**Product**
An open-frame variable frequency drive: a board-level unit without housing, bolted inside a machine's control cabinet.

**Who needs it, and why**
- Builders of small machines who want adjustable motor speed from a single-phase supply.
- The cabinet does the guarding, so they won't pay for a second enclosure.

**Electrical**
- Supply: 220 V single-phase, 50/60 Hz, behind a 16 A breaker.
- Output: 220 V three-phase induction motors to 0.75 kW; 5 A, 150% for 60 s, 1 to 400 Hz.

**Fit**
- Within 120 x 170 x 70 mm high, under 700 g.
- Four M4 screws on 94 x 144 mm in a metal wall; exchanged with hand tools.
- The wall sheds at least 1 W/K into 40 °C air. The mounting face stays below 90 °C.

**Connections**
- Six power connections for M3 lugs up to 6.5 mm wide.
- Pluggable controls: seven ways at 5.08 mm, three at 3.81 mm. Keypad: 2 x 5 at 2.54 mm. Sensor leads: XH, 2.5 mm.
- Connections withstand 100 N from a screwdriver, 60 N push or pull at the seven-way plug, and 50 N push at the others.

**Safety**
- At least 5.5 mm between mains and touchable control circuits (IEC 61800-5-1, reinforced).
- At least 3 mm between bare live metal and the earthed mounting surface.
- Stored charge below 60 V within five minutes of switch-off.
- Power screws guarded against a stray finger. The guard can't get lost, opens without tools and stays open during wiring.

**Business**
- 20,000 a year. A low-priced product: cost comes right after safety.
- Maker: a power-equipment factory. House rule: power connections and wound parts are made in-house, other electronics are bought. Final assembly is by hand.

## Design

**What the motor asks of the circuit**

The supply peaks at 220 × √2 = 311 V, so I rectify it onto a DC bus and switch that into three phases. At 150% load the output peaks at 5 × 1.5 × √2 = 10.6 A, within the 14 A rating of a 600 V power module. Switching at 8 kHz leaves 20 pulses per cycle at 400 Hz.

At full load the bus gives about 3 A, and between mains peaks it must live on its capacitors for some 8 ms. Two 470 µF cans then sag by 3 × 0.008 / 0.00094 = 26 V. The cans are 35.4 mm across and 45 mm high. Laid down, the pair would take 2 × 35.4 × 9.6 = 680 mm² more board; upright, the drive is 60.7 mm high, within the 70 allowed. They stand.

**Forty-two watts with nowhere to go but the wall**

I estimate 27 W lost in the module, 9 W in the bridge rectifier and 6 W elsewhere. A finned sink in free air, at 10 W/m²K and a 50 K rise, needs 42 / (10 × 50) = 0.084 m². Only 9 mm of height is left for fins. On the full 120 x 170 footprint, fins every 6 mm give about 0.082 m², with gaps too narrow to draw air well. A fan adds a part that wears. The wall already sheds 1 W/K, so I bolt a flat aluminium plate to it: 40 + 42 = 82 °C.

Module and bridge lie flat on the plate, under the circuit board. Standing on the board they would need a bracket to lead 36 W around its edge. Flat, the module's grease film of 0.1 mm over 43 x 17 mm, at 3 W/mK, costs 0.05 K/W, or about 1 K.

The plate is 6063, 104 x 154 x 7 mm. The thickness comes from the standard M3 spacers that carry the board: their studs are 6 mm long and must not come through the face that lies on the wall. A 3 mm sheet would be lighter, but every stud would stand 3 mm proud of it.

**One board over a hot, earthed floor**

The wall's screw pattern leaves 87 mm between the M4 heads across the plate and 137 mm along it. A plain rectangular board would have to keep within one or the other; notching the corners 9 x 9 lets it grow to 103 x 154 mm while a driver still reaches the screws.

The board stands 7 mm above the plate. The module takes 5.5 of that with its grease. A 3.2 mm thick fuse under the board clears the plate by 3.8 mm; with 6 mm spacers it would be 2.8, under the limit.

The power devices' leads leave their cases only 2.45 and 2.85 mm above the plate, also too close. Grooves 1.5 mm deep under each row, reaching 2 mm in under the case, raise the distance to 3.4 and 3.6 mm. A 0.25 mm polyester sheet covers the plate under most live leads as a second defence.

Four brass spacers hold the board. Seven nylon ones stand where hands push, and two of those take nylon screws beside the seven-way plug, because there the hand also pulls.

**Controls that a finger may touch**

A separate control board would need a cable and more hand work. Instead, the touchable circuits keep to a strip along the left edge of the one board, behind seven optocouplers; only the fault relay's isolated contacts lie elsewhere, at the rear right. A slot 36.3 x 1.2 mm runs under the optocouplers, to lengthen the path along the surface. A second slot separates the bypass relay's coil pin from the control header. In air those two are 6.2 mm apart; with the header 0.8 mm further forward it would be 5.5, with nothing left for the board's tolerances.

The strip needs its own isolated supply. A 50 Hz transformer at 1.2 T would need turns times core area of 220 / (4.44 × 50 × 1.2) = 0.83 m²; at 60 kHz, 110 turns on a 40 mm² ferrite leg give 0.0044 m². So it is a flyback converter on an E 25 core. I count the ferrite as a conductor. The isolated winding uses insulated wire and ends on its own rear rail, with its bare ends 7 mm from the core. The control capacitors keep at least 7.7 mm from it. Close beside the core's corner, where the tracks would be shortest, one would stand 1.5 mm away, 4 too near, with only its sleeve and the core's tape between.

The motor's controller sits at bus potential, to save more isolation. So it gets no fan socket, jumper or programming strip: a control lead would fit the socket, and the wall does the cooling. A soldered link fixes the setting, and the factory loads the program through bare pads.

**Six lugs under one flap**

The lugs call for a barrier strip. Poles at 8.25 mm with 1.2 mm ribs leave bays of 7.05 mm for a 6.5 mm lug. Each M3 screw carries a captive clamp plate that rises with it; four turns open 1.9 mm for a fork lug.

A loose press-on lid would be simplest, but it gets lost. The guard is a flap hinged at the front, with pips that hold it open at 100°. Its rear edge swings past the capacitors with 3.5 mm to spare, and a fingernail reaches it in the gap between the two round cans. Forced further, it folds over to 215° instead of breaking.

**Making 20,000 a year**

- The plate is sawn from extruded flat bar, then faced, grooved, drilled and tapped. A die casting would conduct less and still need its seats machined.
- Terminal body (PA6 V0) and flap (PC V0) are injection moulded. They need draft, and side cores for the pivot holes and the catch.
- The bobbin is moulded in phenolic, which bears soldering heat at its pins.
- Contacts and clamp plates, 120,000 of each, are stamped; the nuts are cold headed.
- The sheet and labels are die-cut.

Semiconductors, capacitors, relays, plugs, sockets, spacers and screws are catalogue parts.

**Order of assembly**

The transformer, power terminal and regulator with its sink are built up first. The board is reflowed, filled and wave soldered. It is then turned over, and module and bridge are screwed to a jig with the plate's hole pattern and soldered there, so that the final screws don't strain their joints. The plate receives sheet, spacers and grease. The board is lowered on, and the devices are screwed down through three 9 mm holes in it. Board screws, plugs and labels follow.

**Check against the brief**

*Size:* met. 106.6 x 154 x 60.7 mm against 120 x 170 x 70, the width measured over the three-way plug; up to 162 mm long while the flap swings right over.

*Mass:* met by estimate. Plate 295 g, capacitors 110 g, the rest about 195 g: 600 g, with 700 as the limit.

*Mounting and exchange:* met. Four M4 screws on 94 x 144 mm.

*Supply:* met by estimate. The drive draws 9 A at full load and 9 × 1.5 = 13.5 A in an overload, behind a 16 A breaker.

*Motor output:* current within the module's rating, 10.6 A against 14. That it holds 150% for 60 s isn't shown: its junction temperature over a plate at 87 °C has to be worked out. Voltage missed at full load, and to be tested: 311 / √2 = 220 V holds only without ripple, and in the troughs at full load the ceiling is near 202 V. Larger cans would narrow that gap but never close it, so I ask the buyer: may a fully loaded motor run on this? Frequency range to be tested.

*Mounting face:* 82 °C by estimate. If losses rise by half during a 60 s overload, 21 × 60 J into 265 J/K adds 5 K. That makes 87 °C against 90, too close to call on estimated losses, so these must be measured before release. To be tested.

*Connections:* met for lugs and plug patterns. Push and pull loads are to be tested; I expect the board to lift about 0.2 mm at a 60 N pull.

*Live metal to mounting surface:* met, 3.4 mm at the bridge's leads where 3 is needed.

*Mains to touchable circuits:* missed at the optocouplers. Their legs stand 5.3 mm apart in air under the case, 0.2 short, and the slot lengthens only the path along the surface. A wide-bodied type with 8 mm between its legs must replace them, on pads set further apart. The model below still has the narrow ones, and it stays unreleased until they are changed. Elsewhere the distance is met by calculation. At the transformer the nearest control capacitor is 7.7 mm from the core, 2.2 over the limit. A can 11 mm high that leans 5° takes 11 × sin 5° = 1.0 of that, and 1.2 is left for the tolerances of board, core and can. At the bypass relay it is 6.2 mm in air, 0.7 over the limit; hole and copper each 0.1 mm out at both ends take 0.4. To be tested on the first boards.

*Discharge:* met by calculation. A 137 kΩ bleeder alone takes 137,000 × 0.00094 × ln(311/60) = 212 s; with unfavourable tolerances and high mains, 282 s of the 300 allowed.

*Guard:* met in shape: under the shut flap the bays are open in front, where 7.05 mm is too narrow for a 12 mm test finger, and behind only by gaps under 2 mm; the flap is captive, has a notch for a fingernail and clicks in at 100°. How far the finger's tapered tip reaches in, and the force that opens the flap, are to be tested.

*House rule:* met. Power terminal and transformer are made in-house, the other electronic components are bought.

*Cost:* not costed. Parts, moulds and hand work have to be priced before release.

*Current limiter:* open. Its pins and setting must be checked against its data sheet before the board is released.

Weak spots that I accept:
- Neither the soldered link's setting nor the program can be changed in the field.
- The 12 V offered to sensors sags to about 10 V at 0.3 A.
- The front left board screw earths the varistor and Y capacitor on L, and must come out for the insulation test.

design.py (build123d, millimetres) builds the pieces and their assembly, and ends with product, the parts list, where each made piece names the folder of its shop programs. Its other words: bodies: what moves as one, the first standing still; joins: how the copies of a body hold; joints: a tree, each at 0 in the pose drawn; after: joints that move first; holds_by: the pair that keeps a setting, or hand, or load; stops: copies that meet at the end of a range; couples: gears, screws, belts and cables; order: each copy with the way it comes from, and how far; show: about six seconds of the product at work; stands: false if it is held, hung or bolted down; mounted: what a wall, door or bench holds; comes_out: pulls right out; part_of: the larger machine; in_place: wound, tied or threaded where it sits; limbs: a latch, tab or flap that bends as part of its piece; yearly: how many are made in a year; spec: the ratings, loads, sizes and flows of such a product; tools: tool points with their payload. Part 1 of 2:

FILE: design.py
"""Open-frame variable frequency drive: 220 V single-phase in, 0.75 kW three-phase out."""
from collections import namedtuple
from math import radians, tan

from build123d import *

# The origin is the plate's front left bottom corner. A soldered part has its own origin on the board's top face.

UP = (Align.CENTER, Align.CENTER, Align.MIN)
DOWN = (Align.CENTER, Align.CENTER, Align.MAX)
DRAFT = 0.6
SLOPE = tan(radians(DRAFT))


def row(count, pitch, y=0, x=0):
    """Evenly spaced points along x, centred on (x, y)."""
    return [(x + (k - (count - 1) / 2) * pitch, y) for k in range(count)]


# Fasteners
M3, M3_PITCH, M3_CLEAR = 3, 0.5, 3.2
HEAD_D, HEAD_H = 5.6, 2.4  # ISO 7045
TERMINAL_SCREW_L, SUPPORT_SCREW_L = 8, 6
WASHER_D, WASHER_T = 7, 0.5  # ISO 7089
FIBRE_WASHER_D = 8
SPRING_WASHER_D, SPRING_WASHER_T = 5.6, 1  # DIN 7980
SPACER_AF, SPACER_H, SPACER_STUD, SPACER_DEPTH = 5, 7, 6, 5.5

# Base plate
PLATE_W, PLATE_L, PLATE_T, PLATE_EDGE = 104, 154, 7, 0.3
MOUNT_D, MOUNT_INSET = 5, 5  # for ISO 4762 M4 screws
MOUNT_PITCH = (PLATE_W - 2 * MOUNT_INSET, PLATE_L - 2 * MOUNT_INSET)
MOUNT_HOLES = [hole for y in (MOUNT_INSET, PLATE_L - MOUNT_INSET) for hole in row(2, MOUNT_PITCH[0], y, PLATE_W / 2)]
FRONT_POSTS = row(2, 84.5, 12.2, PLATE_W / 2)
REAR_POSTS = row(2, 67.5, 150, 51)  # the right one stands midway between the alarm relay's rear pins
POSTS = FRONT_POSTS + REAR_POSTS
HOLD_DOWNS = [(15.5, 52.8), (19.8, 80.6)]  # nylon screws into two supports take the pull on the control plug
SUPPORTS = [(44, 8), (65, 8), (6, 102), (98, 129), (52, 46.5), *HOLD_DOWNS]  # where a hand pushes: power terminal, the three large headers, bus capacitors

# Circuit board
BOARD_W, BOARD_L, BOARD_T = 103, PLATE_L, 1.6
NOTCH, NOTCH_R = 9, 5
ACCESS_D = 9
OPTO_AT, OPTO_COUNT, OPTO_PITCH = (20.6, 120.7), 7, 4.7
CREEP_W = 1.2
CREEP_L = OPTO_COUNT * OPTO_PITCH + 3.4  # a slot under the optocouplers, 2.4 past the outermost pads
RELAY_SLOT_AT, RELAY_SLOT_L = (6.5, 43.5), 8  # between the bypass relay's coil pin and the control header, which are 6.2 apart in air
BOARD_Z = PLATE_T + SPACER_H
BOARD_TOP = BOARD_Z + BOARD_T
LEAD = BOARD_T + 1.3  # leads are clipped 1.3 under the board

# Power devices, between plate and board
GREASE_T = 0.1
DEVICE_Z = PLATE_T + GREASE_T
DEVICE_PIN_H = BOARD_TOP + 1 - DEVICE_Z
MODULE_AT = (77, 69.7)
MODULE_L, MODULE_W, MODULE_H, MODULE_LEAD_Z = 44.4, 22, 5.4, 3  # SDIP-25
MODULE_ROW, MODULE_HOLES = 12.6, row(2, 39.3, 0.85)
GATE_PINS = [(20.85 - x, MODULE_ROW) for x in (0, 2.35, 5.95, 8.3, 10.65, 14.25, 16.6, 20.2, 22.55, 24.9, 28.5, 30.85, 34.45, 36.8, 39.15, 41.5)]  # pins 1 to 16
POWER_PINS = [(x, -MODULE_ROW) for x in (-20.6, -15.9, -11.2, -6.5, 0, 6.5, 11.2, 15.9, 20.6)]  # pins 17 to 25
BOOT_SLOT_L, BOOT_SLOT_W = 3, 1  # in the board, between each bootstrap pair and the logic pins beside it
BOOT_SLOTS = [((GATE_PINS[pin - 1][0] + GATE_PINS[pin][0]) / 2, MODULE_ROW) for pin in (2, 5, 7, 10, 12)]
MODULE_SCREWS = [(MODULE_AT[0] + x, MODULE_AT[1] + y) for x, y in MODULE_HOLES]
BRIDGE_AT = (27.5, 34.6)
BRIDGE_L, BRIDGE_W, BRIDGE_H, BRIDGE_SEAT, BRIDGE_LEAD_Z = 30, 20, 4.6, 3.6, 2.7  # GBJ
BRIDGE_OFFSET, BRIDGE_ROW = -1, -15.5  # body's middle and pins, from the screw
BRIDGE_PINS = [(x, BRIDGE_ROW) for x in (-12.5, -2.5, 5, 12.5)]  # plus, AC, AC, minus
RELIEF_DEPTH, RELIEF_UNDER, RELIEF_R = 1.5, 2, 3.5  # a groove in the plate under each row of leads reaches in under the case: over 3 from lead to earth
MODULE_RELIEF, BRIDGE_RELIEF = (49, 7.5), (33, 9)
MODULE_SEAT_W, BRIDGE_SEAT_W = MODULE_W - 2 * RELIEF_UNDER, BRIDGE_W - RELIEF_UNDER
BRIDGE_SEAT_Y = BRIDGE_OFFSET + RELIEF_UNDER / 2
RELIEFS = [  # middle, length and width
    (BRIDGE_AT[0], BRIDGE_AT[1] + BRIDGE_SEAT_Y - (BRIDGE_SEAT_W + BRIDGE_RELIEF[1]) / 2, *BRIDGE_RELIEF),
    *[(MODULE_AT[0], MODULE_AT[1] + side * (MODULE_SEAT_W + MODULE_RELIEF[1]) / 2, *MODULE_RELIEF) for side in (-1, 1)],
]
TAPPED_HOLES = [*POSTS, *SUPPORTS, *MODULE_SCREWS, BRIDGE_AT]
SHEET_W, SHEET_FRONT, SHEET_REAR, SHEET_T, SHEET_GAP = 96, 16, 98, 0.25, 0.5
SHEET_R, SHEET_WINDOW_R, SHEET_HOLE_D = 3, 1, 7
SHEET_HOLES = [(x, y) for x, y in SUPPORTS if SHEET_FRONT < y < SHEET_REAR]

# Power terminal: barrier strip for M3 lugs; its y runs from the screws' line
TERMINAL_AT = (64.7, 8.3)
POLES = ("L", "N", "U", "V", "W", "FG")
POLE_PITCH, RIB_T, END_WALL_T = 8.25, 1.2, 1.5
POLE_ROW = row(len(POLES), POLE_PITCH)
BAY_W = POLE_PITCH - RIB_T
BAYS_L = len(POLES) * POLE_PITCH - RIB_T
TERMINAL_L = BAYS_L + 2 * END_WALL_T
TERMINAL_FRONT, TERMINAL_REAR = -8, 6.9
DECK_Z, RIB_STEP_Z, RIB_Z = 5.2, 10.7, 14.3
DECK_T, ROOT_R = 0.8, 0.3
FOOT_RELIEF_L, FOOT_RELIEF_H = 2 * POLE_PITCH, 0.4
END_DIP_REAR, END_DIP_Z = 1.4, 13.6
PIVOT_Y, PIVOT_D, PIVOT_PLAY, PIVOT_REACH, EAR_R = -5, 2, 0.2, 1.3, 2.8
EAR_X = BAYS_L / 2 + SLOPE * (RIB_Z - DECK_Z)  # an ear's inner face, at the pivot
GROOVE_W, GROOVE_DEPTH, PIVOT_BEVEL = 2.2, 0.5, 0.9  # the bevelled pins slide down grooves and spread each ear by 0.7
PIP_Y, PIP_W, PIP_H, PIP_CREST, PIP_RAMP = 2, 1.1, 0.55, 0.9, 1  # a pip on each end of the cover clicks into that groove and holds it open
RIDGE_W, RIDGE_RAMP, PIP_REST_Z = 0.3, 0.9, 12.4  # when it is shut, each pip rests in a recess behind the groove
EAR_OPEN, EAR_SPREAD = 3, 4.5  # degrees that an ear leans to pass a pip, and once, to take its pin
CONTACT_T, CONTACT_W, CONTACT_L, CONTACT_R = 0.91, 6.4, 10.6, 0.8
CONTACT_PAD_L, CONTACT_CORNER = 6.2, 0.45
TAB_W, TAB_END_Z, CONTACT_PIN_W = 3.3, 3, 1.6  # below the deck
STAKE_W, STAKE_NOTCH = 5, 0.4  # a V punch spreads the tab under the deck
NUT_W, NUT_L, NUT_H, NUT_CORNERS_D, NUT_EDGE = 6, 5.4, 3.2, 7.8, 0.4
NUT_SEAT_W, NUT_SEAT_L, NUT_SEAT_T, TIP_HOLE_D = 6.3, 5.7, 0.8, 3.6
LEG_SLOT_L, LEG_PLAY = 1.7, 0.2  # each slot in the deck takes a leg and its bend
NUT_Z = DECK_Z - NUT_H
LEG_Y = (CONTACT_L - CONTACT_T) / 2
CLAMP_W, CLAMP_L, CLAMP_T, CLAMP_R = 6.8, 6, 1.4, 0.8
CLAMP_HOLE_D, CLAMP_LIP_D, CLAMP_LIP_T = 3.1, 2.6, 0.5  # the hole's rim is staked in behind the thread, so that the plate rises with its screw
STAKE_RING_D, STAKE_RING_W, STAKE_RING_DEPTH = 4.2, 0.55, 0.3
NECK_D, NECK_PLAY = 2.4, 0.1
NECK_L = SPRING_WASHER_T + CLAMP_T + NECK_PLAY
CLAMP_Z = DECK_Z + CONTACT_T
WIRE_GAP, SCREW_LIFT = 2, 5  # a screw is lifted so far for a fork lug, and right out of its nut for a ring lug
COVER_L, COVER_T, COVER_REAR, COVER_LIP, LIP_R = BAYS_L - 0.3, 1.2, 6.4, 1.6, 1
COVER_HELD, COVER_OPEN = 100, 215  # at its detent; forced past that, it folds over onto the ribs' steps unharmed
GUSSET_T, GUSSET_H = 0.7, PIP_CREST + PIP_RAMP
NAIL_X, NAIL_L, NAIL_W, NAIL_H = POLE_ROW[3][0], 12, 1.9, 1.5  # a notch under the cover's rear edge, where a finger fits between the cans
BAY_REAR = TERMINAL_REAR - RIB_T - 0.1
CATCH_X, CATCH_T, CATCH_SLIT, CATCH_OPEN = POLE_ROW[-1][0], 1, 1.2, 6  # the earth bay's rear wall is slit into a tongue that catches the cover
NOSE_W, NOSE_H, NOSE_BARB, CATCH_WINDOW, CATCH_BAR = 1.6, 2.7, 0.55, 2.6, 1
NOSE_TIP = (-0.7, -3.3)  # it swings in ahead of the tongue, so that only the ramp meets it
CATCH_Z = RIB_Z - (NOSE_H + CATCH_BAR) / 2
RIB_STEP_Y = -1.6  # the cover's lip swings past with 0.4 to spare
LEGEND_L, LEGEND_W, LEGEND_R, LABEL_T = 47, 8, 0.5, 0.1
LEGEND_Y = COVER_REAR - 0.2 - LEGEND_W / 2

# Flyback transformer: E 25/10/6 core on an upright 5 + 5 pin bobbin
TRANSFORMER_AT = (38.1, 82.1)
CORE_L, CORE_H, CORE_W, CORE_BACK = 25.4, 9.9, 6.35, 3.2
CORE_GAP = 0.5  # 1.5 mH, and 0.29 T at the switcher's highest current limit
CORE_Z = 12.1  # where the halves meet
WINDOW_L, WINDOW_H = CORE_L - 2 * CORE_BACK, CORE_H - CORE_BACK
BOBBIN_BORE, BORE_R, BOBBIN_TUBE, TUBE_R = 6.6, 0.3, 9.2, 0.8
BOBBIN_ROOT_R = 0.3
FLANGE_L, FLANGE_T, FLANGE_FRONT, FLANGE_REAR, FLANGE_FRONT_R, FLANGE_REAR_R = 17.2, 1.3, -8.4, 9.2, 3.5, 1
CHEEK_Y, CHEEK_T, CHEEK_EDGE = 3.4, 2.8, 0.4  # outside the core the top flange thickens into two cheeks, which guide its back
DIMPLE_Y, DIMPLE_D, DIMPLE_DEPTH = -5.5, 2, 0.3  # marks the primary's side
# Primary and gate winding end on the front rail. The rear one stands further out, and keeps the control winding's bare ends 7 from the core.
Rail = namedtuple("Rail", "inner slots pins outer")  # y of its faces, its slots' two ends and its pins
RAIL_L, RAIL_CORNER, MAINS_RAIL = 25, 2.5, Rail(-3.4, (-4.75, -7.4), -6.25, -8.8)
CONTROL_RAIL = Rail(4.7, (6.1, 14), 11.25, 12.9)
RAILS = (MAINS_RAIL, CONTROL_RAIL)
FOOT_W, FOOT_H = 1.4, 1.8  # the feet keep the wrapped wire ends off the board
COIL_Z, COIL_H = CORE_Z - WINDOW_H + FLANGE_T, 10.3  # the bobbin is 0.5 shorter than the window, so that the halves always meet
COIL_LAYERS = {"primary": 1.4, "inner barrier": 0.3, "gate": 0.7, "outer barrier": 0.3, "control": 0.8, "tape": 0.2}  # at the tube's corners, where the turns lie tight
COIL_BUILD = sum(COIL_LAYERS.values())
COIL_BOW_X, COIL_BOW_Y = 0.3, 1.1  # how far the last turns bulge between the corners
COIL_SHOULDER = 0.7  # the outer tape rounds in over the top turn, under the flange
FLYBACK_HZ = 60000
WINDINGS = {  # rms volts and amps
    "primary": {"turns": 110, "wire": 0.28, "cover": "enamel", "volts": 150, "amps": 0.12},
    "gate": {"turns": 18, "wire": 0.45, "cover": "enamel", "volts": 24.5, "amps": 0.5},
    "control": {"turns": 14, "wire": 0.5, "cover": "film", "volts": 19, "amps": 0.67},
}
WIRE_COVER_T = {"enamel": 0, "film": 0.1}
WIRE_SLOT_W, WIRE_SLOT_R, WIRE_BEND = 2.5, 0.3, 0.5
WIRE_ENDS = {  # all are wound the same way; bobbin pin of start and finish: where the end leaves the winding and runs down a slot to it
    "primary": {3: (1.8, -5.2), 2: (-2.5, -5.7)},
    "gate": {4: (3, -6.85), 5: (6.5, -5)},
    "control": {7: (-2.9, 8.3), 6: (-6.65, 6.5)},
}
TAPE_T = 0.12
BOBBIN_PIN_D, BOBBIN_PIN_TOP, BOBBIN_PITCH = 0.8, 5.4, 5
BOBBIN_HEAD_D, BOBBIN_HEAD_H, BOBBIN_HEAD_R = 1.1, 0.4, 0.12  # anchors each pin while it is soldered
BOBBIN_PINS = [pin for rail in RAILS for pin in row(5, BOBBIN_PITCH, rail.pins)]

# Regulator (TO-220) and its sink
REGULATOR_AT = (82.5, 103.8)
TAB_BACK, TAB_T, TAB_HOLE_Z, TAB_TOP = 3.1, 1.3, 16.4, 19.2  # TO-220, standing on its leads' shoulders
SINK_W, SINK_H, SINK_WEB, SINK_WING, SINK_WALL = 15.4, 16, 2, 4.5, 1.2
SINK_RIB_W, SINK_RIB_H, SINK_RIBS, SINK_LIP = 2.8, 1.3, 4, 0.8
SINK_Z = TAB_TOP - SINK_H
SINK_HOLE_Z = TAB_HOLE_Z - SINK_Z
SINK_PIN_D, SINK_KNURL_D, SINK_PIN_DEPTH = 1.2, 1.28, 4  # two pins, pressed in and soldered, carry the sink
SINK_RIB_PITCH = (SINK_W - SINK_RIB_W) / (SINK_RIBS - 1)
SINK_PINS = row(2, SINK_RIB_PITCH, (SINK_WEB + SINK_RIB_H) / 2)

# Electrolytic capacitors, and the rating label on the two large ones
CAN_D, CAN_H, CAN_DISC_D = 35.4, 45, 26.5
CANS = row(2, 35.8, 36, 68.5)
SMALL_CANS = {"Electrolytic 8": (8, 11.5, 6), "Electrolytic 6": (6.3, 11, 5), "Electrolytic 5": (5, 11, 3.7)}  # diameter, height, bare top
SMALL_CAN_EDGE, SLEEVE_T = 0.6, 0.15
LABEL_L, LABEL_W, LABEL_R, LABEL_AT = 52, 22, 2, (72.5, CANS[0][1])

# Pluggable screw terminals; their y runs from the pins toward the screw heads
Pluggable = namedtuple("Pluggable", "ways pitch pin end_wall header_y header_h floor length plug_y plug_top fall wire_y wire screw_d")
CONTROL = Pluggable(7, 5.08, 1, 0, (-3.8, 4.6), 12, 3.5, 36.2, (-3.9, 11.1), 21, 0, 0.5, (2.9, 3.4), 3.8)
ALARM = Pluggable(3, 3.81, 0.8, 0.5, (-3.4, 3.5), 9.2, 2.5, 12.4, (-6.7, 4.4), 17.4, 1.4, -3.4, (2.2, 2.8), 2.8)
SHROUD_T, PLUG_PLAY = 0.9, 0.15
LATCH_L, LATCH_W, LATCH_T, LATCH_BEAD = 6.5, 2, 0.45, 0.4  # two arms on each plug snap under a bead on its header
TOE_W, TOE_H, PANEL_W, PANEL_H, PANEL_DEPTH = 1, 0.6, 4.6, 7.6, 0.15  # the alarm plug's grip, and the panel in each end of its header
SEAM, CAP_T, PLUG_EDGE = 0.25, 0.8, 0.4  # seams of the plugs' flaps and of the control plug's cap; the alarm plug's corners
PIN_PITCH, PIN_SIDE = 2.54, 0.64
XH_PITCH = 2.5

# Leaded parts: pins about the part's origin, the board's holes for them, and each copy's (x, y, turn)
Leaded = namedtuple("Leaded", "pins hole places")
LEADED = {
    "Bus capacitor": Leaded(row(2, 10), 2, [(x, y, 90) for x, y in CANS]),  # snap-in
    "Electrolytic 8": Leaded(row(2, 3.5), 0.8, [(38.7, 119.8, 0), (33.6, 110, 0), (47.3, 109.2, 0), (72.2, 89.5, 0), (95.9, 105.6, 0)]),
    "Electrolytic 6": Leaded(row(2, 2.5), 0.8, [(20.7, 95, 0), (14.2, 88.1, 0)]),  # in the control circuit, and well away from the transformer's core
    "Electrolytic 5": Leaded(row(2, 2), 0.8, [(x, y, 0) for x, y in row(3, 5.7, 89.9, 87.1)]),
    "X capacitor": Leaded(row(2, 15), 1, [(27.1, 13.8, 0)]),
    "Snubber capacitor": Leaded(row(2, 15), 1, [(42, 58.2, 0)]),
    "Y capacitor": Leaded(row(2, 7.5), 0.8, [(12.8, 5.4, 70), (100, 16.8, 90)]),
    "Varistor": Leaded(row(2, 7.5), 1, [(x, y, 54) for x, y in row(3, 8, 5.2, 25.3)]),
    "Inrush thermistor": Leaded(row(2, 10), 1.2, [(12.5, 23.4, 0)]),
    "Bypass relay": Leaded([(-8.5, 0), (5.65, -6)], 1.3, [(10.8, 34.5, 0)]),  # its contact
    "Alarm relay": Leaded([(-7.6, -3.8), (2.5, -3.8), (7.6, -3.8), (5.1, 3.8), (-7.6, 3.8)], 1.3, [(85.9, 141.2, 0)]),
    "Control header": Leaded(row(CONTROL.ways, CONTROL.pitch), 1.6, [(7.3, 63, -90)]),
    "Alarm header": Leaded(row(ALARM.ways, ALARM.pitch), 1.3, [(99.9, 138.8, 90)]),
    "Keypad header": Leaded([(x, y) for x, _ in row(5, -PIN_PITCH) for y, _ in row(2, -PIN_PITCH)], 1, [(5.1, 111.5, 90)]),
    "Socket 2 way": Leaded(row(2, XH_PITCH), 1, [(3.5, 139.4, 90), (3.5, 126.8, 90), (5.2, 96.4, 90), (13, 96.4, 90)]),
    "Socket 3 way": Leaded(row(3, XH_PITCH), 1, [(5.2, 86.8, 90)]),
    "Flyback switcher": Leaded(row(4, PIN_PITCH, -3.81) + row(4, -PIN_PITCH, 3.81), 0.8, [(40.2, 66.8, 0)]),
}
UNITS = {  # what is built up, or set in a jig, before it is soldered
    "Gate pins": Leaded(GATE_PINS, 1.1, [MODULE_AT]),
    "Power pins": Leaded(POWER_PINS, 1.6, [MODULE_AT]),
    "Bridge": Leaded(BRIDGE_PINS, 1.5, [BRIDGE_AT]),
    "Terminal contact": Leaded(row(len(POLES), POLE_PITCH, LEG_Y), 2, [TERMINAL_AT]),
    "Bobbin pin": Leaded(BOBBIN_PINS, 1, [TRANSFORMER_AT]),
    "Regulator": Leaded(row(3, PIN_PITCH), 1.1, [REGULATOR_AT]),
    "Sink pin": Leaded([(x, y + TAB_BACK) for x, y in SINK_PINS], 1.5, [REGULATOR_AT]),
}
BYPASS_COIL = Leaded([(-6.55, 6), (-6.55, -6)], 0.8, LEADED["Bypass relay"].places)

# The larger surface-mounted parts: each copy's (x, y, turn). Chip resistors and capacitors belong to the board.
SURFACE = {
    "Controller": [(51.7, 139.9, -90)],
    "Interface controller": [(31.9, 137.2, -90)],
    "Line driver": [(29.4, 149.7, -90)],
    "Amplifier": [(70, 132.2, -90)],
    "Gate buffer": [(70.7, 105.9, 0)],
    "Optocoupler": [(OPTO_AT[0], y, -90 if k < 5 else 90) for k, (y, _) in enumerate(row(OPTO_COUNT, OPTO_PITCH, x=OPTO_AT[1]))],  # five in, two out
    "Logic regulator": [(58.3, 115.6, 0)],
    "Transistor": [(11.8, 143.9, 90), (57.8, 129.8, 0), (83.2, 130.8, 0)],
    "Diode": [(45.5, 119.5, -90), (31.4, 119.8, 90), (40.6, 111.1, -90), (32.3, 69.4, 90), (30.1, 42.8, -90)],
    "Clamp diode": [(27, 69.4, 130)],
    "Rail suppressor": [(23.2, 54.5, -90)],
    "Coil resistor": [(29.4, 50.8, -45)],
    "Shunt": [(56.4, MODULE_AT[1] - 7.3, 0)],
    "Tantalum capacitor": [(74.1, 144, 90)],
}
FUSE_AT, FUSE_L, FUSE_W = (29.5, 66.2, 90), 10.3, 3.2  # case 1032, under the board
CONTROL_DIODE_AT = (30.6, 88, 0)  # under the board, away from the core
LIMITER_AT = (13.7, 80.6, 0)  # under the board

# Sealant: where each bead is laid, and its sections: x along it, its two edges and its height
DAB_AT, TAILED_DAB_AT = (26.1, 144, 43), (75, 131, 0)
DAB = [(-3.4, -0.2, 0.5, 0.2), (-3, -1, 1.2, 0.9), (-2, -1.6, 1.8, 1.5), (-0.5, -1.8, 2, 1.8),
       (1, -1.9, 2, 1.9), (2, -1.9, 1.6, 1.7), (2.7, -1.5, 0.9, 1.1), (3, -0.7, 0, 0.2)]
TAILED_DAB = [(-6.9, -3.8, -3.4, 0.2), (-6.5, -4.2, -2.9, 0.7), (-5.4, -4, -2.5, 0.9), (-4.2, -3.3, -1.9, 0.7), (-3.2, -2.3, -0.6, 1.1), (-2.2, -1.8, 0.9, 1.9),
              (-0.8, -1.4, 2.2, 2.3), (0.6, -2.3, 2.4, 2.3), (1.8, -2.8, 1.8, 1.9), (2.8, -2.1, 0.7, 1.1), (3.2, -1.1, -0.4, 0.3)]


def on_board(x, y, turn=0, z=0):
    return Location((x, y, BOARD_TOP + z), (0, 0, turn))


def under_board(x, y, turn=0):
    return on_board(x, y, turn, -BOARD_T) * Rot(180, 0, 0)


def board_holes():
    """(x, y, diameter) of every plated hole for a lead."""
    groups = [*LEADED.values(), *UNITS.values(), BYPASS_COIL]
    spots = [((on_board(*place) * Pos(*pin)).position, group.hole) for group in groups for place in group.places for pin in group.pins]
    return [(spot.X, spot.Y, hole) for spot, hole in spots]


# ---------------------------------------------------------------- plate and board

def make_base_plate():
    with BuildPart() as plate:
        Box(PLATE_W, PLATE_L, PLATE_T, align=Align.MIN)
        with Locations(*MOUNT_HOLES):
            Hole(MOUNT_D / 2)
        with BuildSketch(Plane.XY.offset(PLATE_T)):
            for x, y, length, width in RELIEFS:
                with Locations((x, y)):
                    RectangleRounded(length, width, RELIEF_R)
        extrude(amount=-RELIEF_DEPTH, mode=Mode.SUBTRACT)
        levels = plate.edges().filter_by(Plane.XY).group_by(Axis.Z)
        chamfer(levels[0] + levels[-1], PLATE_EDGE)
        with Locations(*TAPPED_HOLES):  # tapped M3
            Hole(M3 / 2)
    return plate.part


def make_insulating_sheet():  # under the leads of bridge, bus, power module and flyback
    with BuildPart() as sheet:
        with BuildSketch() as outline:
            with Locations((PLATE_W / 2, (SHEET_FRONT + SHEET_REAR) / 2)):
                RectangleRounded(SHEET_W, SHEET_REAR - SHEET_FRONT, SHEET_R)
            with Locations((MODULE_AT[0] + MODULE_L / 2, MODULE_AT[1])):  # the module's window is open to the right edge
                Rectangle(2 * (MODULE_L + SHEET_GAP), MODULE_W + 2 * SHEET_GAP, mode=Mode.SUBTRACT)
            fillet([corner for corner in outline.vertices() if abs(corner.Y - MODULE_AT[1]) < MODULE_W], SHEET_WINDOW_R)
            with Locations((BRIDGE_AT[0], BRIDGE_AT[1] + BRIDGE_OFFSET)):
                RectangleRounded(BRIDGE_L + 2 * SHEET_GAP, BRIDGE_W + 2 * SHEET_GAP, SHEET_WINDOW_R, mode=Mode.SUBTRACT)
            with Locations(*SHEET_HOLES):
                Circle(SHEET_HOLE_D / 2, mode=Mode.SUBTRACT)
        extrude(amount=SHEET_T)
    return sheet.part


def make_circuit_board():
    with BuildPart() as board:
        with BuildSketch():
            with Locations((PLATE_W / 2, PLATE_L / 2)):
                Rectangle(BOARD_W, BOARD_L)
                with GridLocations(BOARD_W, BOARD_L, 2, 2):
                    RectangleRounded(2 * NOTCH, 2 * NOTCH, NOTCH_R, mode=Mode.SUBTRACT)
            with Locations(*POSTS, *HOLD_DOWNS):
                Circle(M3_CLEAR / 2, mode=Mode.SUBTRACT)
            with Locations(BRIDGE_AT, *MODULE_SCREWS):
                Circle(ACCESS_D / 2, mode=Mode.SUBTRACT)
            with Locations(OPTO_AT):
                SlotOverall(CREEP_L, CREEP_W, 90, mode=Mode.SUBTRACT)
            with Locations(RELAY_SLOT_AT):
                SlotOverall(RELAY_SLOT_L, CREEP_W, mode=Mode.SUBTRACT)
            with Locations(MODULE_AT), Locations(*BOOT_SLOTS):
                SlotOverall(BOOT_SLOT_L, BOOT_SLOT_W, 90, mode=Mode.SUBTRACT)
            holes = board_holes()
            for size in sorted({d for _, _, d in holes}):
                with Locations(*[(x, y) for x, y, d in holes if d == size]):
                    Circle(size / 2, mode=Mode.SUBTRACT)
        extrude(amount=BOARD_T)
    return board.part


# ---------------------------------------------------------------- power devices

def raised_lead(reach, z, width, thickness):
    """A flat lead that leaves its case at height z, reach along y from its pin, and turns up into the board."""
    with BuildPart() as lead:
        with BuildSketch(Plane.YZ):
            with BuildLine():
                FilletPolyline((reach, z), (0, z), (0, DEVICE_PIN_H), radius=thickness + 0.2)
            trace(line_width=thickness)
        extrude(amount=width / 2, both=True)
    return lead.part


def make_power_module():
    reach = MODULE_ROW - MODULE_W / 2 + 0.5
    gate_lead, power_lead = raised_lead(-reach, MODULE_LEAD_Z, 0.75, 0.5), raised_lead(reach, MODULE_LEAD_Z, 1.2, 0.5)
    with BuildPart() as module:
        with BuildSketch():
            RectangleRounded(MODULE_L, MODULE_W, 0.8)
            for x, y in MODULE_HOLES:
                SlotCenterPoint((1.2 * x, y), (x, y), M3_CLEAR, mode=Mode.SUBTRACT)
        extrude(amount=MODULE_H)
        with Locations(*GATE_PINS):
            add(gate_lead)
        with Locations(*POWER_PINS):
            add(power_lead)
    return module.part


def make_bridge():
    lead = raised_lead(BRIDGE_OFFSET - BRIDGE_W / 2 - BRIDGE_ROW + 0.5, BRIDGE_LEAD_Z, 1, 0.7)
    with BuildPart() as bridge:
        with Locations((0, BRIDGE_OFFSET)):
            Box(BRIDGE_L, BRIDGE_W, BRIDGE_H, align=UP)
        chamfer(bridge.edges().filter_by(Axis.Z).group_by(Axis.Y)[-1].sort_by(Axis.X)[0], 3)  # marks plus
        with Locations((0, 0, BRIDGE_H)):
            CounterBoreHole(M3_CLEAR / 2, ACCESS_D / 2, BRIDGE_H - BRIDGE_SEAT)
        with Locations(*BRIDGE_PINS):
            add(lead)
    return bridge.part


def grease_film(length, width, middle, holes):
    with BuildPart() as film:
        with BuildSketch():
            with Locations((0, middle)):
                RectangleRounded(length - 1, width - 1, 4)
            with Locations(*holes):
                Circle(M3_CLEAR / 2, mode=Mode.SUBTRACT)
        extrude(amount=GREASE_T)
    return film.part


def make_module_grease():
    return grease_film(MODULE_L, MODULE_SEAT_W, 0, MODULE_HOLES)


def make_bridge_grease():
    return grease_film(BRIDGE_L, BRIDGE_SEAT_W, BRIDGE_SEAT_Y, [(0, 0)])


# ---------------------------------------------------------------- power terminal

def moulded_pocket(width, length, height):
    """The room of a pocket: drafted, and rounded in its corners and at its floor on z = 0."""
    with BuildPart() as pocket:
        with BuildSketch():
            Rectangle(width, length)
        extrude(amount=height, taper=-DRAFT)
        fillet(pocket.edges().filter_by_position(Axis.Z, -ROOT_R, height - ROOT_R), ROOT_R)
    return pocket.part


def pole_hollow(length, middle):
    """The room under one pole; the deck dips into it to carry the nut."""
    with BuildPart() as hollow:
        with BuildSketch(), Locations((0, middle)):
            Rectangle(BAY_W, length)
        extrude(amount=DECK_Z - DECK_T, taper=DRAFT)
        with BuildSketch(Plane.XY.offset(NUT_Z - NUT_SEAT_T)):
            Rectangle(POLE_PITCH, NUT_SEAT_L + 2 * NUT_SEAT_T)
        extrude(amount=DECK_Z, taper=-DRAFT, mode=Mode.SUBTRACT)
        fillet(hollow.edges().filter_by_position(Axis.Z, ROOT_R, DECK_Z), ROOT_R)
    return hollow.part


def ear_recesses():
    """In the right ear's inner face: the groove for pin and detent, then a ridge, then the ramped recess where the pip rests."""
    groove, height = moulded_pocket(2 * GROOVE_DEPTH, GROOVE_W, 2 * EAR_R), 2 * EAR_R
    ridge, rear = GROOVE_W / 2 + RIDGE_W, EAR_R + RIDGE_RAMP
    with BuildPart() as recesses:
        with BuildSketch(Plane.XY.offset(PIP_REST_Z)), Locations((EAR_X, PIVOT_Y)):
            Polygon((-ROOT_R, ridge), (0, ridge), (GROOVE_DEPTH, ridge + RIDGE_RAMP), (GROOVE_DEPTH, rear), (-ROOT_R, rear), align=None)
        extrude(amount=height, taper=-DRAFT)
        with Locations((EAR_X, PIVOT_Y, RIB_Z)):
            add(groove)
    return recesses.part


def make_terminal_body():
    depth, middle = TERMINAL_REAR - TERMINAL_FRONT, (TERMINAL_REAR + TERMINAL_FRONT) / 2
    top, cheek = RIB_Z + EAR_R + 1, RIB_Z + COVER_T
    from_rear = (Align.CENTER, Align.MAX)
    bay, hollow = moulded_pocket(BAY_W, depth, top), pole_hollow(depth - 2 * RIB_T + 0.1, middle)
    slit, nut_seat = moulded_pocket(CATCH_SLIT, 3 * RIB_T, top), moulded_pocket(NUT_SEAT_W, NUT_SEAT_L, DECK_Z)
    relief, step = moulded_pocket(BAY_W - CATCH_SLIT, 2 * RIB_T, top), moulded_pocket(BAYS_L - BAY_W, depth, top)
    nail_notch, recesses = moulded_pocket(NAIL_L, 2 * NAIL_W, top), ear_recesses()
    with BuildPart() as body:
        with BuildSketch(), Locations((0, middle)):
            Rectangle(TERMINAL_L, depth)
        extrude(amount=top, taper=DRAFT)
        with BuildSketch(Plane.YZ) as end_wall:  # an ear for the cover's pin, a dip, a cheek
            Polygon((TERMINAL_FRONT, 0), (TERMINAL_REAR, 0), (TERMINAL_REAR, cheek), (END_DIP_REAR + 0.4, cheek), (END_DIP_REAR, END_DIP_Z),
                    (PIVOT_Y + EAR_R + 0.2, END_DIP_Z), (PIVOT_Y + EAR_R, RIB_Z), (PIVOT_Y - EAR_R, RIB_Z), (TERMINAL_FRONT, RIB_Z - 1), align=None)
            with Locations((PIVOT_Y, RIB_Z)):
                Circle(EAR_R)
            fillet(end_wall.vertices().filter_by_position(Axis.Y, END_DIP_Z - 0.1, END_DIP_Z + 0.1), ROOT_R)
        end_walls = extrude(amount=TERMINAL_L, both=True, mode=Mode.PRIVATE)
        ribs = Box(BAYS_L - BAY_W, 2 * depth, top, align=UP, mode=Mode.PRIVATE)
        add(end_walls + ribs, mode=Mode.INTERSECT)
        with Locations((0, BAY_REAR - depth / 2, DECK_Z)), Locations(*POLE_ROW):
            add(bay, mode=Mode.SUBTRACT)
        with Locations((CATCH_X, BAY_REAR, DECK_Z)), Locations(*row(2, BAY_W - CATCH_SLIT)):  # slits beside the tongue
            add(slit, mode=Mode.SUBTRACT)
        with Locations(((CATCH_SLIT - BAYS_L) / 2, BAY_REAR, DECK_Z)):  # frees the left end wall too, so that both ears spring
            add(slit, mode=Mode.SUBTRACT)
        with Locations((CATCH_X, BAY_REAR + CATCH_T + RIB_T, DECK_Z)):  # thins the tongue, so that a fingernail opens the cover
            add(relief, mode=Mode.SUBTRACT)
        with Locations((0, RIB_STEP_Y - depth / 2, RIB_STEP_Z)):  # room for the cover's lip
            add(step, mode=Mode.SUBTRACT)
        with BuildSketch(Plane.XY.offset(RIB_Z)), Locations((0, TERMINAL_REAR)):  # its seat
            Rectangle(2 * EAR_X, depth + 1, align=from_rear)
        extrude(amount=top, taper=-DRAFT, mode=Mode.SUBTRACT)
        add(recesses, mode=Mode.SUBTRACT)
        mirror(recesses, about=Plane.YZ, mode=Mode.SUBTRACT)
        with Locations((NAIL_X, TERMINAL_REAR, RIB_Z - NAIL_H)):
            add(nail_notch, mode=Mode.SUBTRACT)
        with Locations((0, TERMINAL_FRONT)):  # lets the flux out from under the body
            Box(FOOT_RELIEF_L, 3 * RIB_T, FOOT_RELIEF_H, align=UP, mode=Mode.SUBTRACT)
        with Locations(*POLE_ROW):  # cored from below, with a seat that keeps each nut from turning
            add(hollow, mode=Mode.SUBTRACT)
            with Locations((0, 0, NUT_Z)):
                add(nut_seat, mode=Mode.SUBTRACT)
        with BuildSketch(), Locations(*POLE_ROW):  # for each screw's tip and each contact's legs
            Circle(TIP_HOLE_D / 2)
            with GridLocations(0, CONTACT_L + LEG_PLAY - LEG_SLOT_L, 1, 2):
                RectangleRounded(TAB_W + LEG_PLAY, LEG_SLOT_L, ROOT_R)
        extrude(amount=DECK_Z, mode=Mode.SUBTRACT)
        with BuildSketch(Plane.YZ), Locations((PIVOT_Y, RIB_Z)):
            Circle(PIVOT_D / 2)
        extrude(amount=TERMINAL_L, both=True, mode=Mode.SUBTRACT)
        with BuildSketch(Plane.XZ.offset(-BAY_REAR)), Locations((CATCH_X, CATCH_Z)):  # window for the cover's barb
            RectangleRounded(CATCH_WINDOW, NOSE_H - CATCH_BAR, ROOT_R)
        extrude(amount=-2 * RIB_T, mode=Mode.SUBTRACT)
    return body.part


def stamped_contact():
    """A staple of brass strip: a pad over the nut, an anchor tab in front and the solder leg behind."""
    bend = CONTACT_R + CONTACT_T
    with BuildPart() as contact:
        with BuildSketch(Plane.YZ):
            with BuildLine():
                FilletPolyline((-LEG_Y, TAB_END_Z), (-LEG_Y, DECK_Z + CONTACT_T / 2), (LEG_Y, DECK_Z + CONTACT_T / 2), (LEG_Y, 0), radius=bend - CONTACT_T / 2)
            trace(line_width=CONTACT_T)
        extrude(amount=TAB_W / 2, both=True)
        with BuildSketch(Plane.XY.offset(DECK_Z)):
            RectangleRounded(CONTACT_W, CONTACT_PAD_L, CONTACT_CORNER)
        extrude(amount=CONTACT_T)
        roots = [edge for edge in contact.edges().filter_by(Axis.Z) if abs(edge.center().X) < TAB_W / 2 + 0.1 and abs(edge.center().Y) < CONTACT_PAD_L / 2 + 0.1]
        fillet(roots + contact.edges().filter_by(Axis.Y).group_by(Axis.Z)[0], CONTACT_CORNER)
        with Locations((0, LEG_Y)):
            Box(CONTACT_PIN_W, CONTACT_T, LEAD, align=DOWN)
        Hole(M3_CLEAR / 2)
    return contact.part


def make_terminal_contact():
    """The staple, its tab staked under the deck."""
    blank, under_deck = stamped_contact(), DECK_Z - DECK_T
    prong = TAB_W * (under_deck - TAB_END_Z) / STAKE_W + STAKE_NOTCH / 2
    with BuildPart() as contact:
        add(blank)
        with Locations((0, -LEG_Y, under_deck)):
            Box(CONTACT_W, 2 * CONTACT_T, under_deck, align=DOWN, mode=Mode.SUBTRACT)
        with BuildSketch(Plane.XZ.offset(LEG_Y)), Locations((0, under_deck)):
            Polygon((-STAKE_W / 2, 0), (-STAKE_W / 2, -prong), (0, STAKE_NOTCH - prong), (STAKE_W / 2, -prong), (STAKE_W / 2, 0), align=None)
        extrude(amount=CONTACT_T / 2, both=True)
    return contact.part


def make_terminal_nut():
    with BuildPart() as nut:
        Cylinder(NUT_CORNERS_D / 2, NUT_H, align=UP)
        chamfer(nut.edges().filter_by(GeomType.CIRCLE), NUT_EDGE)
        Box(NUT_W, NUT_L, NUT_H, align=UP, mode=Mode.INTERSECT)
        Hole(M3 / 2)  # tapped M3
    return nut.part


def stamped_clamp_plate():
    with BuildPart() as plate:
        with BuildSketch():
            RectangleRounded(CLAMP_W, CLAMP_L, CLAMP_R)
            Circle(CLAMP_HOLE_D / 2, mode=Mode.SUBTRACT)
        extrude(amount=CLAMP_T)
    return plate.part


def make_clamp_plate():
    """The plate as it is staked on its screw: a ring punch drives the hole's lower rim into the neck."""
    blank = stamped_clamp_plate()
    with BuildPart() as plate:
        add(blank)
        Cylinder(STAKE_RING_D / 2, CLAMP_LIP_T, align=UP)
        Hole(CLAMP_LIP_D / 2)
        with BuildSketch(Plane.XZ), Locations((STAKE_RING_D / 2, 0)):
            Polygon((-STAKE_RING_W / 2, 0), (STAKE_RING_W / 2, 0), (0, STAKE_RING_DEPTH), align=None)
        revolve(axis=Axis.Z, mode=Mode.SUBTRACT)
    return plate.part


def make_terminal_cover():
    """A flap about its own x axis; the ears spring apart to take its pins and to let its pips pass."""
    rear, end, tip, pin_r = COVER_REAR - PIVOT_Y, COVER_L / 2, BAYS_L / 2 + PIVOT_REACH, (PIVOT_D - PIVOT_PLAY) / 2
    with BuildPart() as cover:
        with BuildSketch(Plane.YZ) as section:
            Polygon((-EAR_R, -COVER_LIP), (COVER_T - EAR_R, -COVER_LIP), (COVER_T - EAR_R, 0), (rear, 0), (rear, COVER_T), (-EAR_R, COVER_T), align=None)
            fillet(section.vertices().group_by(Axis.Y)[-1].sort_by(Axis.X)[0], COVER_T)
            fillet(section.vertices().group_by(Axis.Y)[0].sort_by(Axis.X)[0], LIP_R)  # clears the loosened screws
        extrude(amount=end)
        with BuildSketch(Plane.YZ.offset(end)):  # a gusset ties each pin to the lip
            Polygon((COVER_T - EAR_R, -COVER_LIP), (PIP_Y, -GUSSET_H), (PIP_Y + PIP_W, -GUSSET_H), (PIP_Y + PIP_W, 0), (COVER_T - EAR_R, 0), align=None)
        extrude(amount=-GUSSET_T)
        with BuildSketch(Plane.YZ):  # the pins are the ends of a bead under the flap
            Circle(pin_r)
        extrude(amount=tip)
        with BuildSketch(Plane.XZ), Locations((tip, 0)):
            Polygon((0, 0), (-2 * PIVOT_BEVEL, -2 * pin_r), (0, -2 * pin_r), align=None)
        extrude(amount=PIVOT_D, both=True, mode=Mode.SUBTRACT)
        with BuildSketch(Plane.XZ.offset(-PIP_Y)), Locations((end, 0)):
            Polygon((0, -GUSSET_H), (PIP_H, -PIP_CREST), (PIP_H, 0), (0, PIP_RAMP), align=None)
        extrude(amount=-PIP_W)
        mirror(about=Plane.YZ)
        with BuildSketch(Plane.YZ.offset(CATCH_X)), Locations((BAY_REAR - PIVOT_Y, 0)):  # a nose whose barb is ramped both ways
            Polygon((-COVER_T, 0), (-COVER_T, NOSE_TIP[1]), NOSE_TIP, (NOSE_BARB, -CATCH_BAR - NOSE_BARB - 0.2),
                    (NOSE_BARB, -CATCH_BAR - NOSE_BARB), (0, -CATCH_BAR), (0, 0), align=None)
        extrude(amount=NOSE_W / 2, both=True)
    return cover.part


def label(length, width, radius):
    with BuildPart() as film:
        with BuildSketch():
            RectangleRounded(length, width, radius)
        extrude(amount=LABEL_T)
    return film.part


def make_legend_strip():
    return label(LEGEND_L, LEGEND_W, LEGEND_R)


def make_rating_label():
    return label(LABEL_L, LABEL_W, LABEL_R)


# ---------------------------------------------------------------- transformer

def top_flange():
    """The bobbin's upper end on z = 0: two cheeks, and between them a channel for the core's back."""
    channel = moulded_pocket(RAIL_L, 2 * CHEEK_Y, CHEEK_T)
    with BuildPart() as flange:
        with BuildSketch() as outline:
            with Locations((0, FLANGE_FRONT)):
                Rectangle(FLANGE_L, FLANGE_REAR - FLANGE_FRONT, align=(Align.CENTER, Align.MIN))
            fillet(outline.vertices().group_by(Axis.Y)[0], FLANGE_FRONT_R)
            fillet(outline.vertices().group_by(Axis.Y)[-1], FLANGE_REAR_R)
        extrude(amount=CHEEK_T, taper=DRAFT)
        fillet(flange.edges().group_by(Axis.Z)[-1], CHEEK_EDGE)
        with Locations((0, 0, FLANGE_T)):
            add(channel, mode=Mode.SUBTRACT)
        with Locations((0, DIMPLE_Y, CHEEK_T)):
            Hole(DIMPLE_D / 2, DIMPLE_DEPTH)
    return flange.part


def make_bobbin():
    top, reach, pin, flange = COIL_Z + COIL_H, FLANGE_L, make_bobbin_pin(), top_flange()
    with BuildPart() as bobbin:
        with BuildSketch(Plane.XY.offset(COIL_Z)) as rails:
            for rail in RAILS:
                with Locations((0, (rail.inner + rail.outer) / 2)):
                    Rectangle(RAIL_L, abs(rail.outer - rail.inner))
            chamfer(rails.vertices().group_by(Axis.Y)[0], RAIL_CORNER)
        extrude(amount=-COIL_Z, taper=DRAFT)
        with BuildSketch(Plane.XZ):  # leaves a foot at each end
            RectangleRounded(RAIL_L - 2 * FOOT_W, 2 * FOOT_H, BOBBIN_ROOT_R)
        extrude(amount=reach, both=True, mode=Mode.SUBTRACT)
        with Locations((0, 0, COIL_Z)):
            Box(FLANGE_L, 2 * CONTROL_RAIL.slots[0], FLANGE_T, align=DOWN)
        fillet(bobbin.edges(Select.NEW).filter_by_position(Axis.Z, FOOT_H, COIL_Z - 0.1), BOBBIN_ROOT_R)
        with Locations((0, 0, top)):
            add(flange)
        with BuildSketch(Plane.YZ):  # the flanges open toward the two slides
            Polygon((0, COIL_Z), (reach, COIL_Z - SLOPE * reach), (reach, top + SLOPE * reach), (0, top), align=None)
            mirror(about=Plane.YZ)
        extrude(amount=RAIL_L, both=True, mode=Mode.SUBTRACT)
        with BuildSketch(Plane.XY.offset(COIL_Z - FLANGE_T / 2)) as tube:
            half, flank = BOBBIN_TUBE / 2, BOBBIN_TUBE / 2 * (1 - SLOPE)
            Polygon((half, 0), (flank, half), (-flank, half), (-half, 0), (-flank, -half), (flank, -half), align=None)
            fillet([v for v in tube.vertices() if abs(v.Y) > 1], TUBE_R)
        extrude(amount=COIL_H + FLANGE_T)
        fillet(bobbin.edges(Select.NEW).filter_by(lambda edge: max(abs(edge.center().X), abs(edge.center().Y)) < half + 0.1 and edge.length < COIL_H), BOBBIN_ROOT_R)
        with BuildSketch(Plane.XY.offset(COIL_Z - FLANGE_T - BOBBIN_ROOT_R)):
            RectangleRounded(BOBBIN_BORE, BOBBIN_BORE, BORE_R)
        extrude(amount=top, taper=-DRAFT, mode=Mode.SUBTRACT)
        with BuildSketch(Plane.XY.offset(COIL_Z)):  # slots for the wire ends, closed in front and open behind
            for rail in RAILS:
                with Locations(*row(4, BOBBIN_PITCH, sum(rail.slots) / 2)):
                    RectangleRounded(WIRE_SLOT_W, abs(rail.slots[1] - rail.slots[0]), WIRE_SLOT_R)
        extrude(amount=-COIL_Z, taper=-DRAFT, mode=Mode.SUBTRACT)
        with Locations((0, 0, -LEAD)), Locations(*BOBBIN_PINS):
            add(pin, mode=Mode.SUBTRACT)
    return bobbin.part


def make_bobbin_pin():
    with BuildPart() as pin:
        Cylinder(BOBBIN_PIN_D / 2, BOBBIN_PIN_TOP + LEAD, align=UP)
        with Locations((0, 0, BOBBIN_PIN_TOP + LEAD)):
            head = Cylinder(BOBBIN_HEAD_D / 2, BOBBIN_HEAD_H, align=DOWN)
        fillet(head.edges().filter_by(GeomType.CIRCLE), BOBBIN_HEAD_R)
    return pin.part


def make_core_half():
    """An E with its legs' ground faces on z = 0; the middle leg is ground short by half the gap."""
    hanging = (Align.CENTER, Align.MAX)
    with BuildPart() as core:
        with BuildSketch(Plane.XZ):
            Rectangle(CORE_L, CORE_H, align=hanging)
            Rectangle(WINDOW_L, WINDOW_H, align=hanging, mode=Mode.SUBTRACT)
            with Locations((0, -CORE_GAP / 2)):
                Rectangle(CORE_W, WINDOW_H, align=hanging)
        extrude(amount=CORE_W / 2, both=True)
    return core.part


def coil_span(name):
    """How far a layer's inside and outside lie from the bobbin's tube."""
    builds, number = list(COIL_LAYERS.values()), list(COIL_LAYERS).index(name)
    return sum(builds[:number]), sum(builds[:number + 1])


def coil_body(build):
    """All that lies inside the coil at this build: tight round the tube's corners, and bulging between them."""
    corner, share, last_wire = BOBBIN_TUBE / 2 - TUBE_R, build / COIL_BUILD, coil_span("control")[1]
    corners = [(-corner, corner), (corner, corner), (corner, -corner), (-corner, -corner)]
    with BuildPart() as body:
        with BuildSketch():
            if build:
                with BuildLine():
                    for start, end, bow in zip(corners, corners[1:] + corners, (COIL_BOW_Y, COIL_BOW_X) * 2):
                        SagittaArc(start, end, share * bow)
                make_face()
            else:
                Rectangle(2 * corner, 2 * corner)
            offset(amount=TUBE_R + build)
        extrude(amount=COIL_H)  # tape is wound as a tube, so the bulge is the same at every height
        if build >= last_wire:
            fillet(body.edges().group_by(Axis.Z)[-1], COIL_SHOULDER)
    return body.part

def coil_layer(name):
    inner, outer = coil_span(name)
    inside, outside = coil_body(inner), coil_body(outer)
    with BuildPart() as layer:
        add(outside)
        add(inside, mode=Mode.SUBTRACT)
        if not inner:  # the first layer follows the tube's rounded roots
            fillet([edge for face in layer.faces().filter_by(Axis.Z) for edge in face.inner_wires()[0].edges()], BOBBIN_ROOT_R)
    return layer.part


def winding(name):
    """A layer of wire with both ends: down a slot, along under the rail and two turns round a pin."""
    layer, wire = coil_layer(name), WINDINGS[name]["wire"]
    wrap_z, eye = FOOT_H - 0.1 - wire - COIL_Z, BOBBIN_PIN_D / 2 + 0.02
    with BuildPart() as coil:
        add(layer)
        for number, start in WIRE_ENDS[name].items():
            pin = BOBBIN_PINS[number - 1]
            with BuildLine() as way:
                FilletPolyline((*start, 0), (*start, wrap_z), (*pin, wrap_z), radius=WIRE_BEND)
            with BuildSketch(), Locations(start):
                Circle(wire / 2 + WIRE_COVER_T[WINDINGS[name]["cover"]])
            sweep(path=way.line)
            with Locations((*pin, wrap_z)):
                Cylinder(eye + wire, 2 * wire)
                Cylinder(eye, 2 * wire, mode=Mode.SUBTRACT)
    return coil.part


def make_primary_winding():
    return winding("primary")


def make_inner_barrier():
    return coil_layer("inner barrier")


def make_gate_winding():  # gives 15 V
    return winding("gate")


def make_outer_barrier():
    return coil_layer("outer barrier")


def make_control_winding():  # gives the isolated 12 V
    return winding("control")


def make_coil_tape():
    return coil_layer("tape")


def make_core_tape():
    """It is wider than the core, and is folded over the rear face, toward the control circuit's pins and cans."""
    with BuildPart() as tape:
        with BuildSketch(Plane.XZ):
            RectangleRounded(CORE_L + 2 * TAPE_T, 2 * (CORE_H + TAPE_T), TAPE_T)
            Rectangle(CORE_L, 2 * CORE_H, mode=Mode.SUBTRACT)
        extrude(amount=CORE_W / 2, both=True)
        with BuildSketch(Plane.XZ.offset(-CORE_W / 2)):
            RectangleRounded(CORE_L + 2 * TAPE_T, 2 * (CORE_H + TAPE_T), TAPE_T)
            Rectangle(WINDOW_L, 2 * WINDOW_H, mode=Mode.SUBTRACT)
        extrude(amount=-TAPE_T)
    return tape.part


# ---------------------------------------------------------------- regulator

def make_regulator_sink():
    """An extruded channel with ribs outside; the TO-220 seat is the plane y = 0."""
    wing_x = SINK_W / 2 - SINK_LIP - SINK_WALL / 2
    with BuildPart() as sink:
        with BuildSketch() as section:
            Rectangle(SINK_W, SINK_WEB, align=(Align.CENTER, Align.MIN))
            with Locations(*row(SINK_RIBS, SINK_RIB_PITCH, SINK_WEB + SINK_RIB_H / 2)):
                Rectangle(SINK_RIB_W, SINK_RIB_H)
            with Locations(*row(2, 2 * wing_x, -SINK_WING / 2)):
                Rectangle(SINK_WALL, SINK_WING)
            for y in (-SINK_WING, -SINK_WING / 2):
                with Locations(*row(2, 2 * wing_x + SINK_LIP, y + SINK_WALL / 2)):
                    Rectangle(SINK_WALL + SINK_LIP, SINK_WALL)
            fillet(section.vertices(), 0.35)
        extrude(amount=SINK_H)
        with Locations(Plane.XZ), Locations((0, SINK_HOLE_Z)):  # tapped M3
            Hole(M3 / 2)
        with Locations(*SINK_PINS):
            Cylinder(SINK_PIN_D / 2, SINK_PIN_DEPTH, align=UP, mode=Mode.SUBTRACT)
    return sink.part


def make_sink_pin():
    with BuildPart() as pin:
        Cylinder(SINK_KNURL_D / 2, SINK_PIN_DEPTH, align=UP)
        Cylinder(SINK_PIN_D / 2, SINK_Z + LEAD, align=DOWN)
        ends = pin.edges().filter_by(GeomType.CIRCLE).sort_by(Axis.Z)
        chamfer([ends[0], ends[-1]], 0.2)
    return pin.part


def make_regulator():
    width, case_h, case_t, stand = 10, 9.2, 4.5, 3.7  # TO-220
    with BuildPart() as regulator:
        with Locations((0, TAB_BACK - case_t / 2, stand)):
            Box(width, case_t, case_h, align=UP)
        with BuildSketch(Plane.XZ.offset(-TAB_BACK)) as tab:
            with Locations((0, stand)):
                Rectangle(width, TAB_TOP - stand, align=(Align.CENTER, Align.MIN))
            chamfer(tab.vertices().group_by(Axis.Y)[-1], 0.6)
            with Locations((0, TAB_HOLE_Z)):
                Circle(1.8, mode=Mode.SUBTRACT)
        extrude(amount=TAB_T)
        with Locations(*row(3, PIN_PITCH)):
            Box(1.3, 0.5, stand, align=UP)
            Box(0.8, 0.5, LEAD, align=DOWN)
    return regulator.part


# ---------------------------------------------------------------- capacitors, discs and relays

def grooved_can(diameter, height, edge, skin=0):
    """A round can with its sealing groove near the foot, or what lies skin deep inside one."""
    groove = edge * 0.8
    with BuildPart() as can:
        with Locations((0, 0, skin)):
            Cylinder(diameter / 2 - skin, height - 2 * skin, align=UP)
        fillet(can.edges().filter_by(GeomType.CIRCLE), edge - skin)
        with Locations((0, 0, edge + 2.2 * groove)):
            Torus(diameter / 2 + groove / 2, groove + skin, mode=Mode.SUBTRACT)
    return can.part


def make_bus_capacitor():
    body = grooved_can(CAN_D, CAN_H, edge=1.6)
    with BuildPart() as capacitor:
        add(body)
        with Locations((0, 0, CAN_H)):  # the sleeve laps over the top disc
            Cylinder(CAN_DISC_D / 2, 0.3, align=DOWN, mode=Mode.SUBTRACT)
        with Locations(*LEADED["Bus capacitor"].pins):
            Cylinder(0.9, LEAD, align=DOWN)
    return capacitor.part


def electrolytic(name):
    """The bare aluminium can of a small capacitor, on its bung and leads."""
    diameter, height, opening = SMALL_CANS[name]
    body = grooved_can(diameter, height, SMALL_CAN_EDGE, SLEEVE_T)
    with BuildPart() as can:
        add(body)
        Cylinder(opening / 2, SLEEVE_T, align=UP)
        with Locations(*LEADED[name].pins):
            Cylinder(0.3, LEAD, align=DOWN)
        if diameter >= 8:  # scored vent
            with Locations((0, 0, height - SLEEVE_T)), PolarLocations(0, 2, 20, 180):
                Box(opening - 0.6, 0.2, 0.1, align=DOWN, mode=Mode.SUBTRACT)
    return can.part


def shrink_sleeve(name):
    """The insulating sleeve that a small capacitor is sold in."""
    diameter, height, opening = SMALL_CANS[name]
    outside, inside = (grooved_can(diameter, height, SMALL_CAN_EDGE, skin) for skin in (0, SLEEVE_T))
    with BuildPart() as sleeve:
        add(outside)
        add(inside, mode=Mode.SUBTRACT)
        Hole(opening / 2)
    return sleeve.part


def make_electrolytic_8():
    return electrolytic("Electrolytic 8")


def make_sleeve_8():
    return shrink_sleeve("Electrolytic 8")


def make_electrolytic_6():
    return electrolytic("Electrolytic 6")


def make_sleeve_6():
    return shrink_sleeve("Electrolytic 6")


def make_electrolytic_5():
    return electrolytic("Electrolytic 5")


def make_sleeve_5():
    return shrink_sleeve("Electrolytic 5")


def cased(name, length, width, height, edge, lead_d):
    """A potted or sealed box on its leads."""
    with BuildPart() as case:
        Box(length, width, height, align=UP)
        fillet(case.edges().filter_by(Axis.Z) + case.edges().group_by(Axis.Z)[-1], edge)
        with Locations(*LEADED[name].pins):
            Cylinder(lead_d / 2, LEAD, align=DOWN)
    return case.part


def make_x_capacitor():
    return cased("X capacitor", length=18, width=6, height=10.8, edge=0.5, lead_d=0.8)


def make_snubber_capacitor():
    return cased("Snubber capacitor", length=18, width=5.4, height=12.5, edge=2.2, lead_d=0.8)


def make_alarm_relay():
    return cased("Alarm relay", length=18.4, width=10, height=15, edge=0.5, lead_d=1.1)
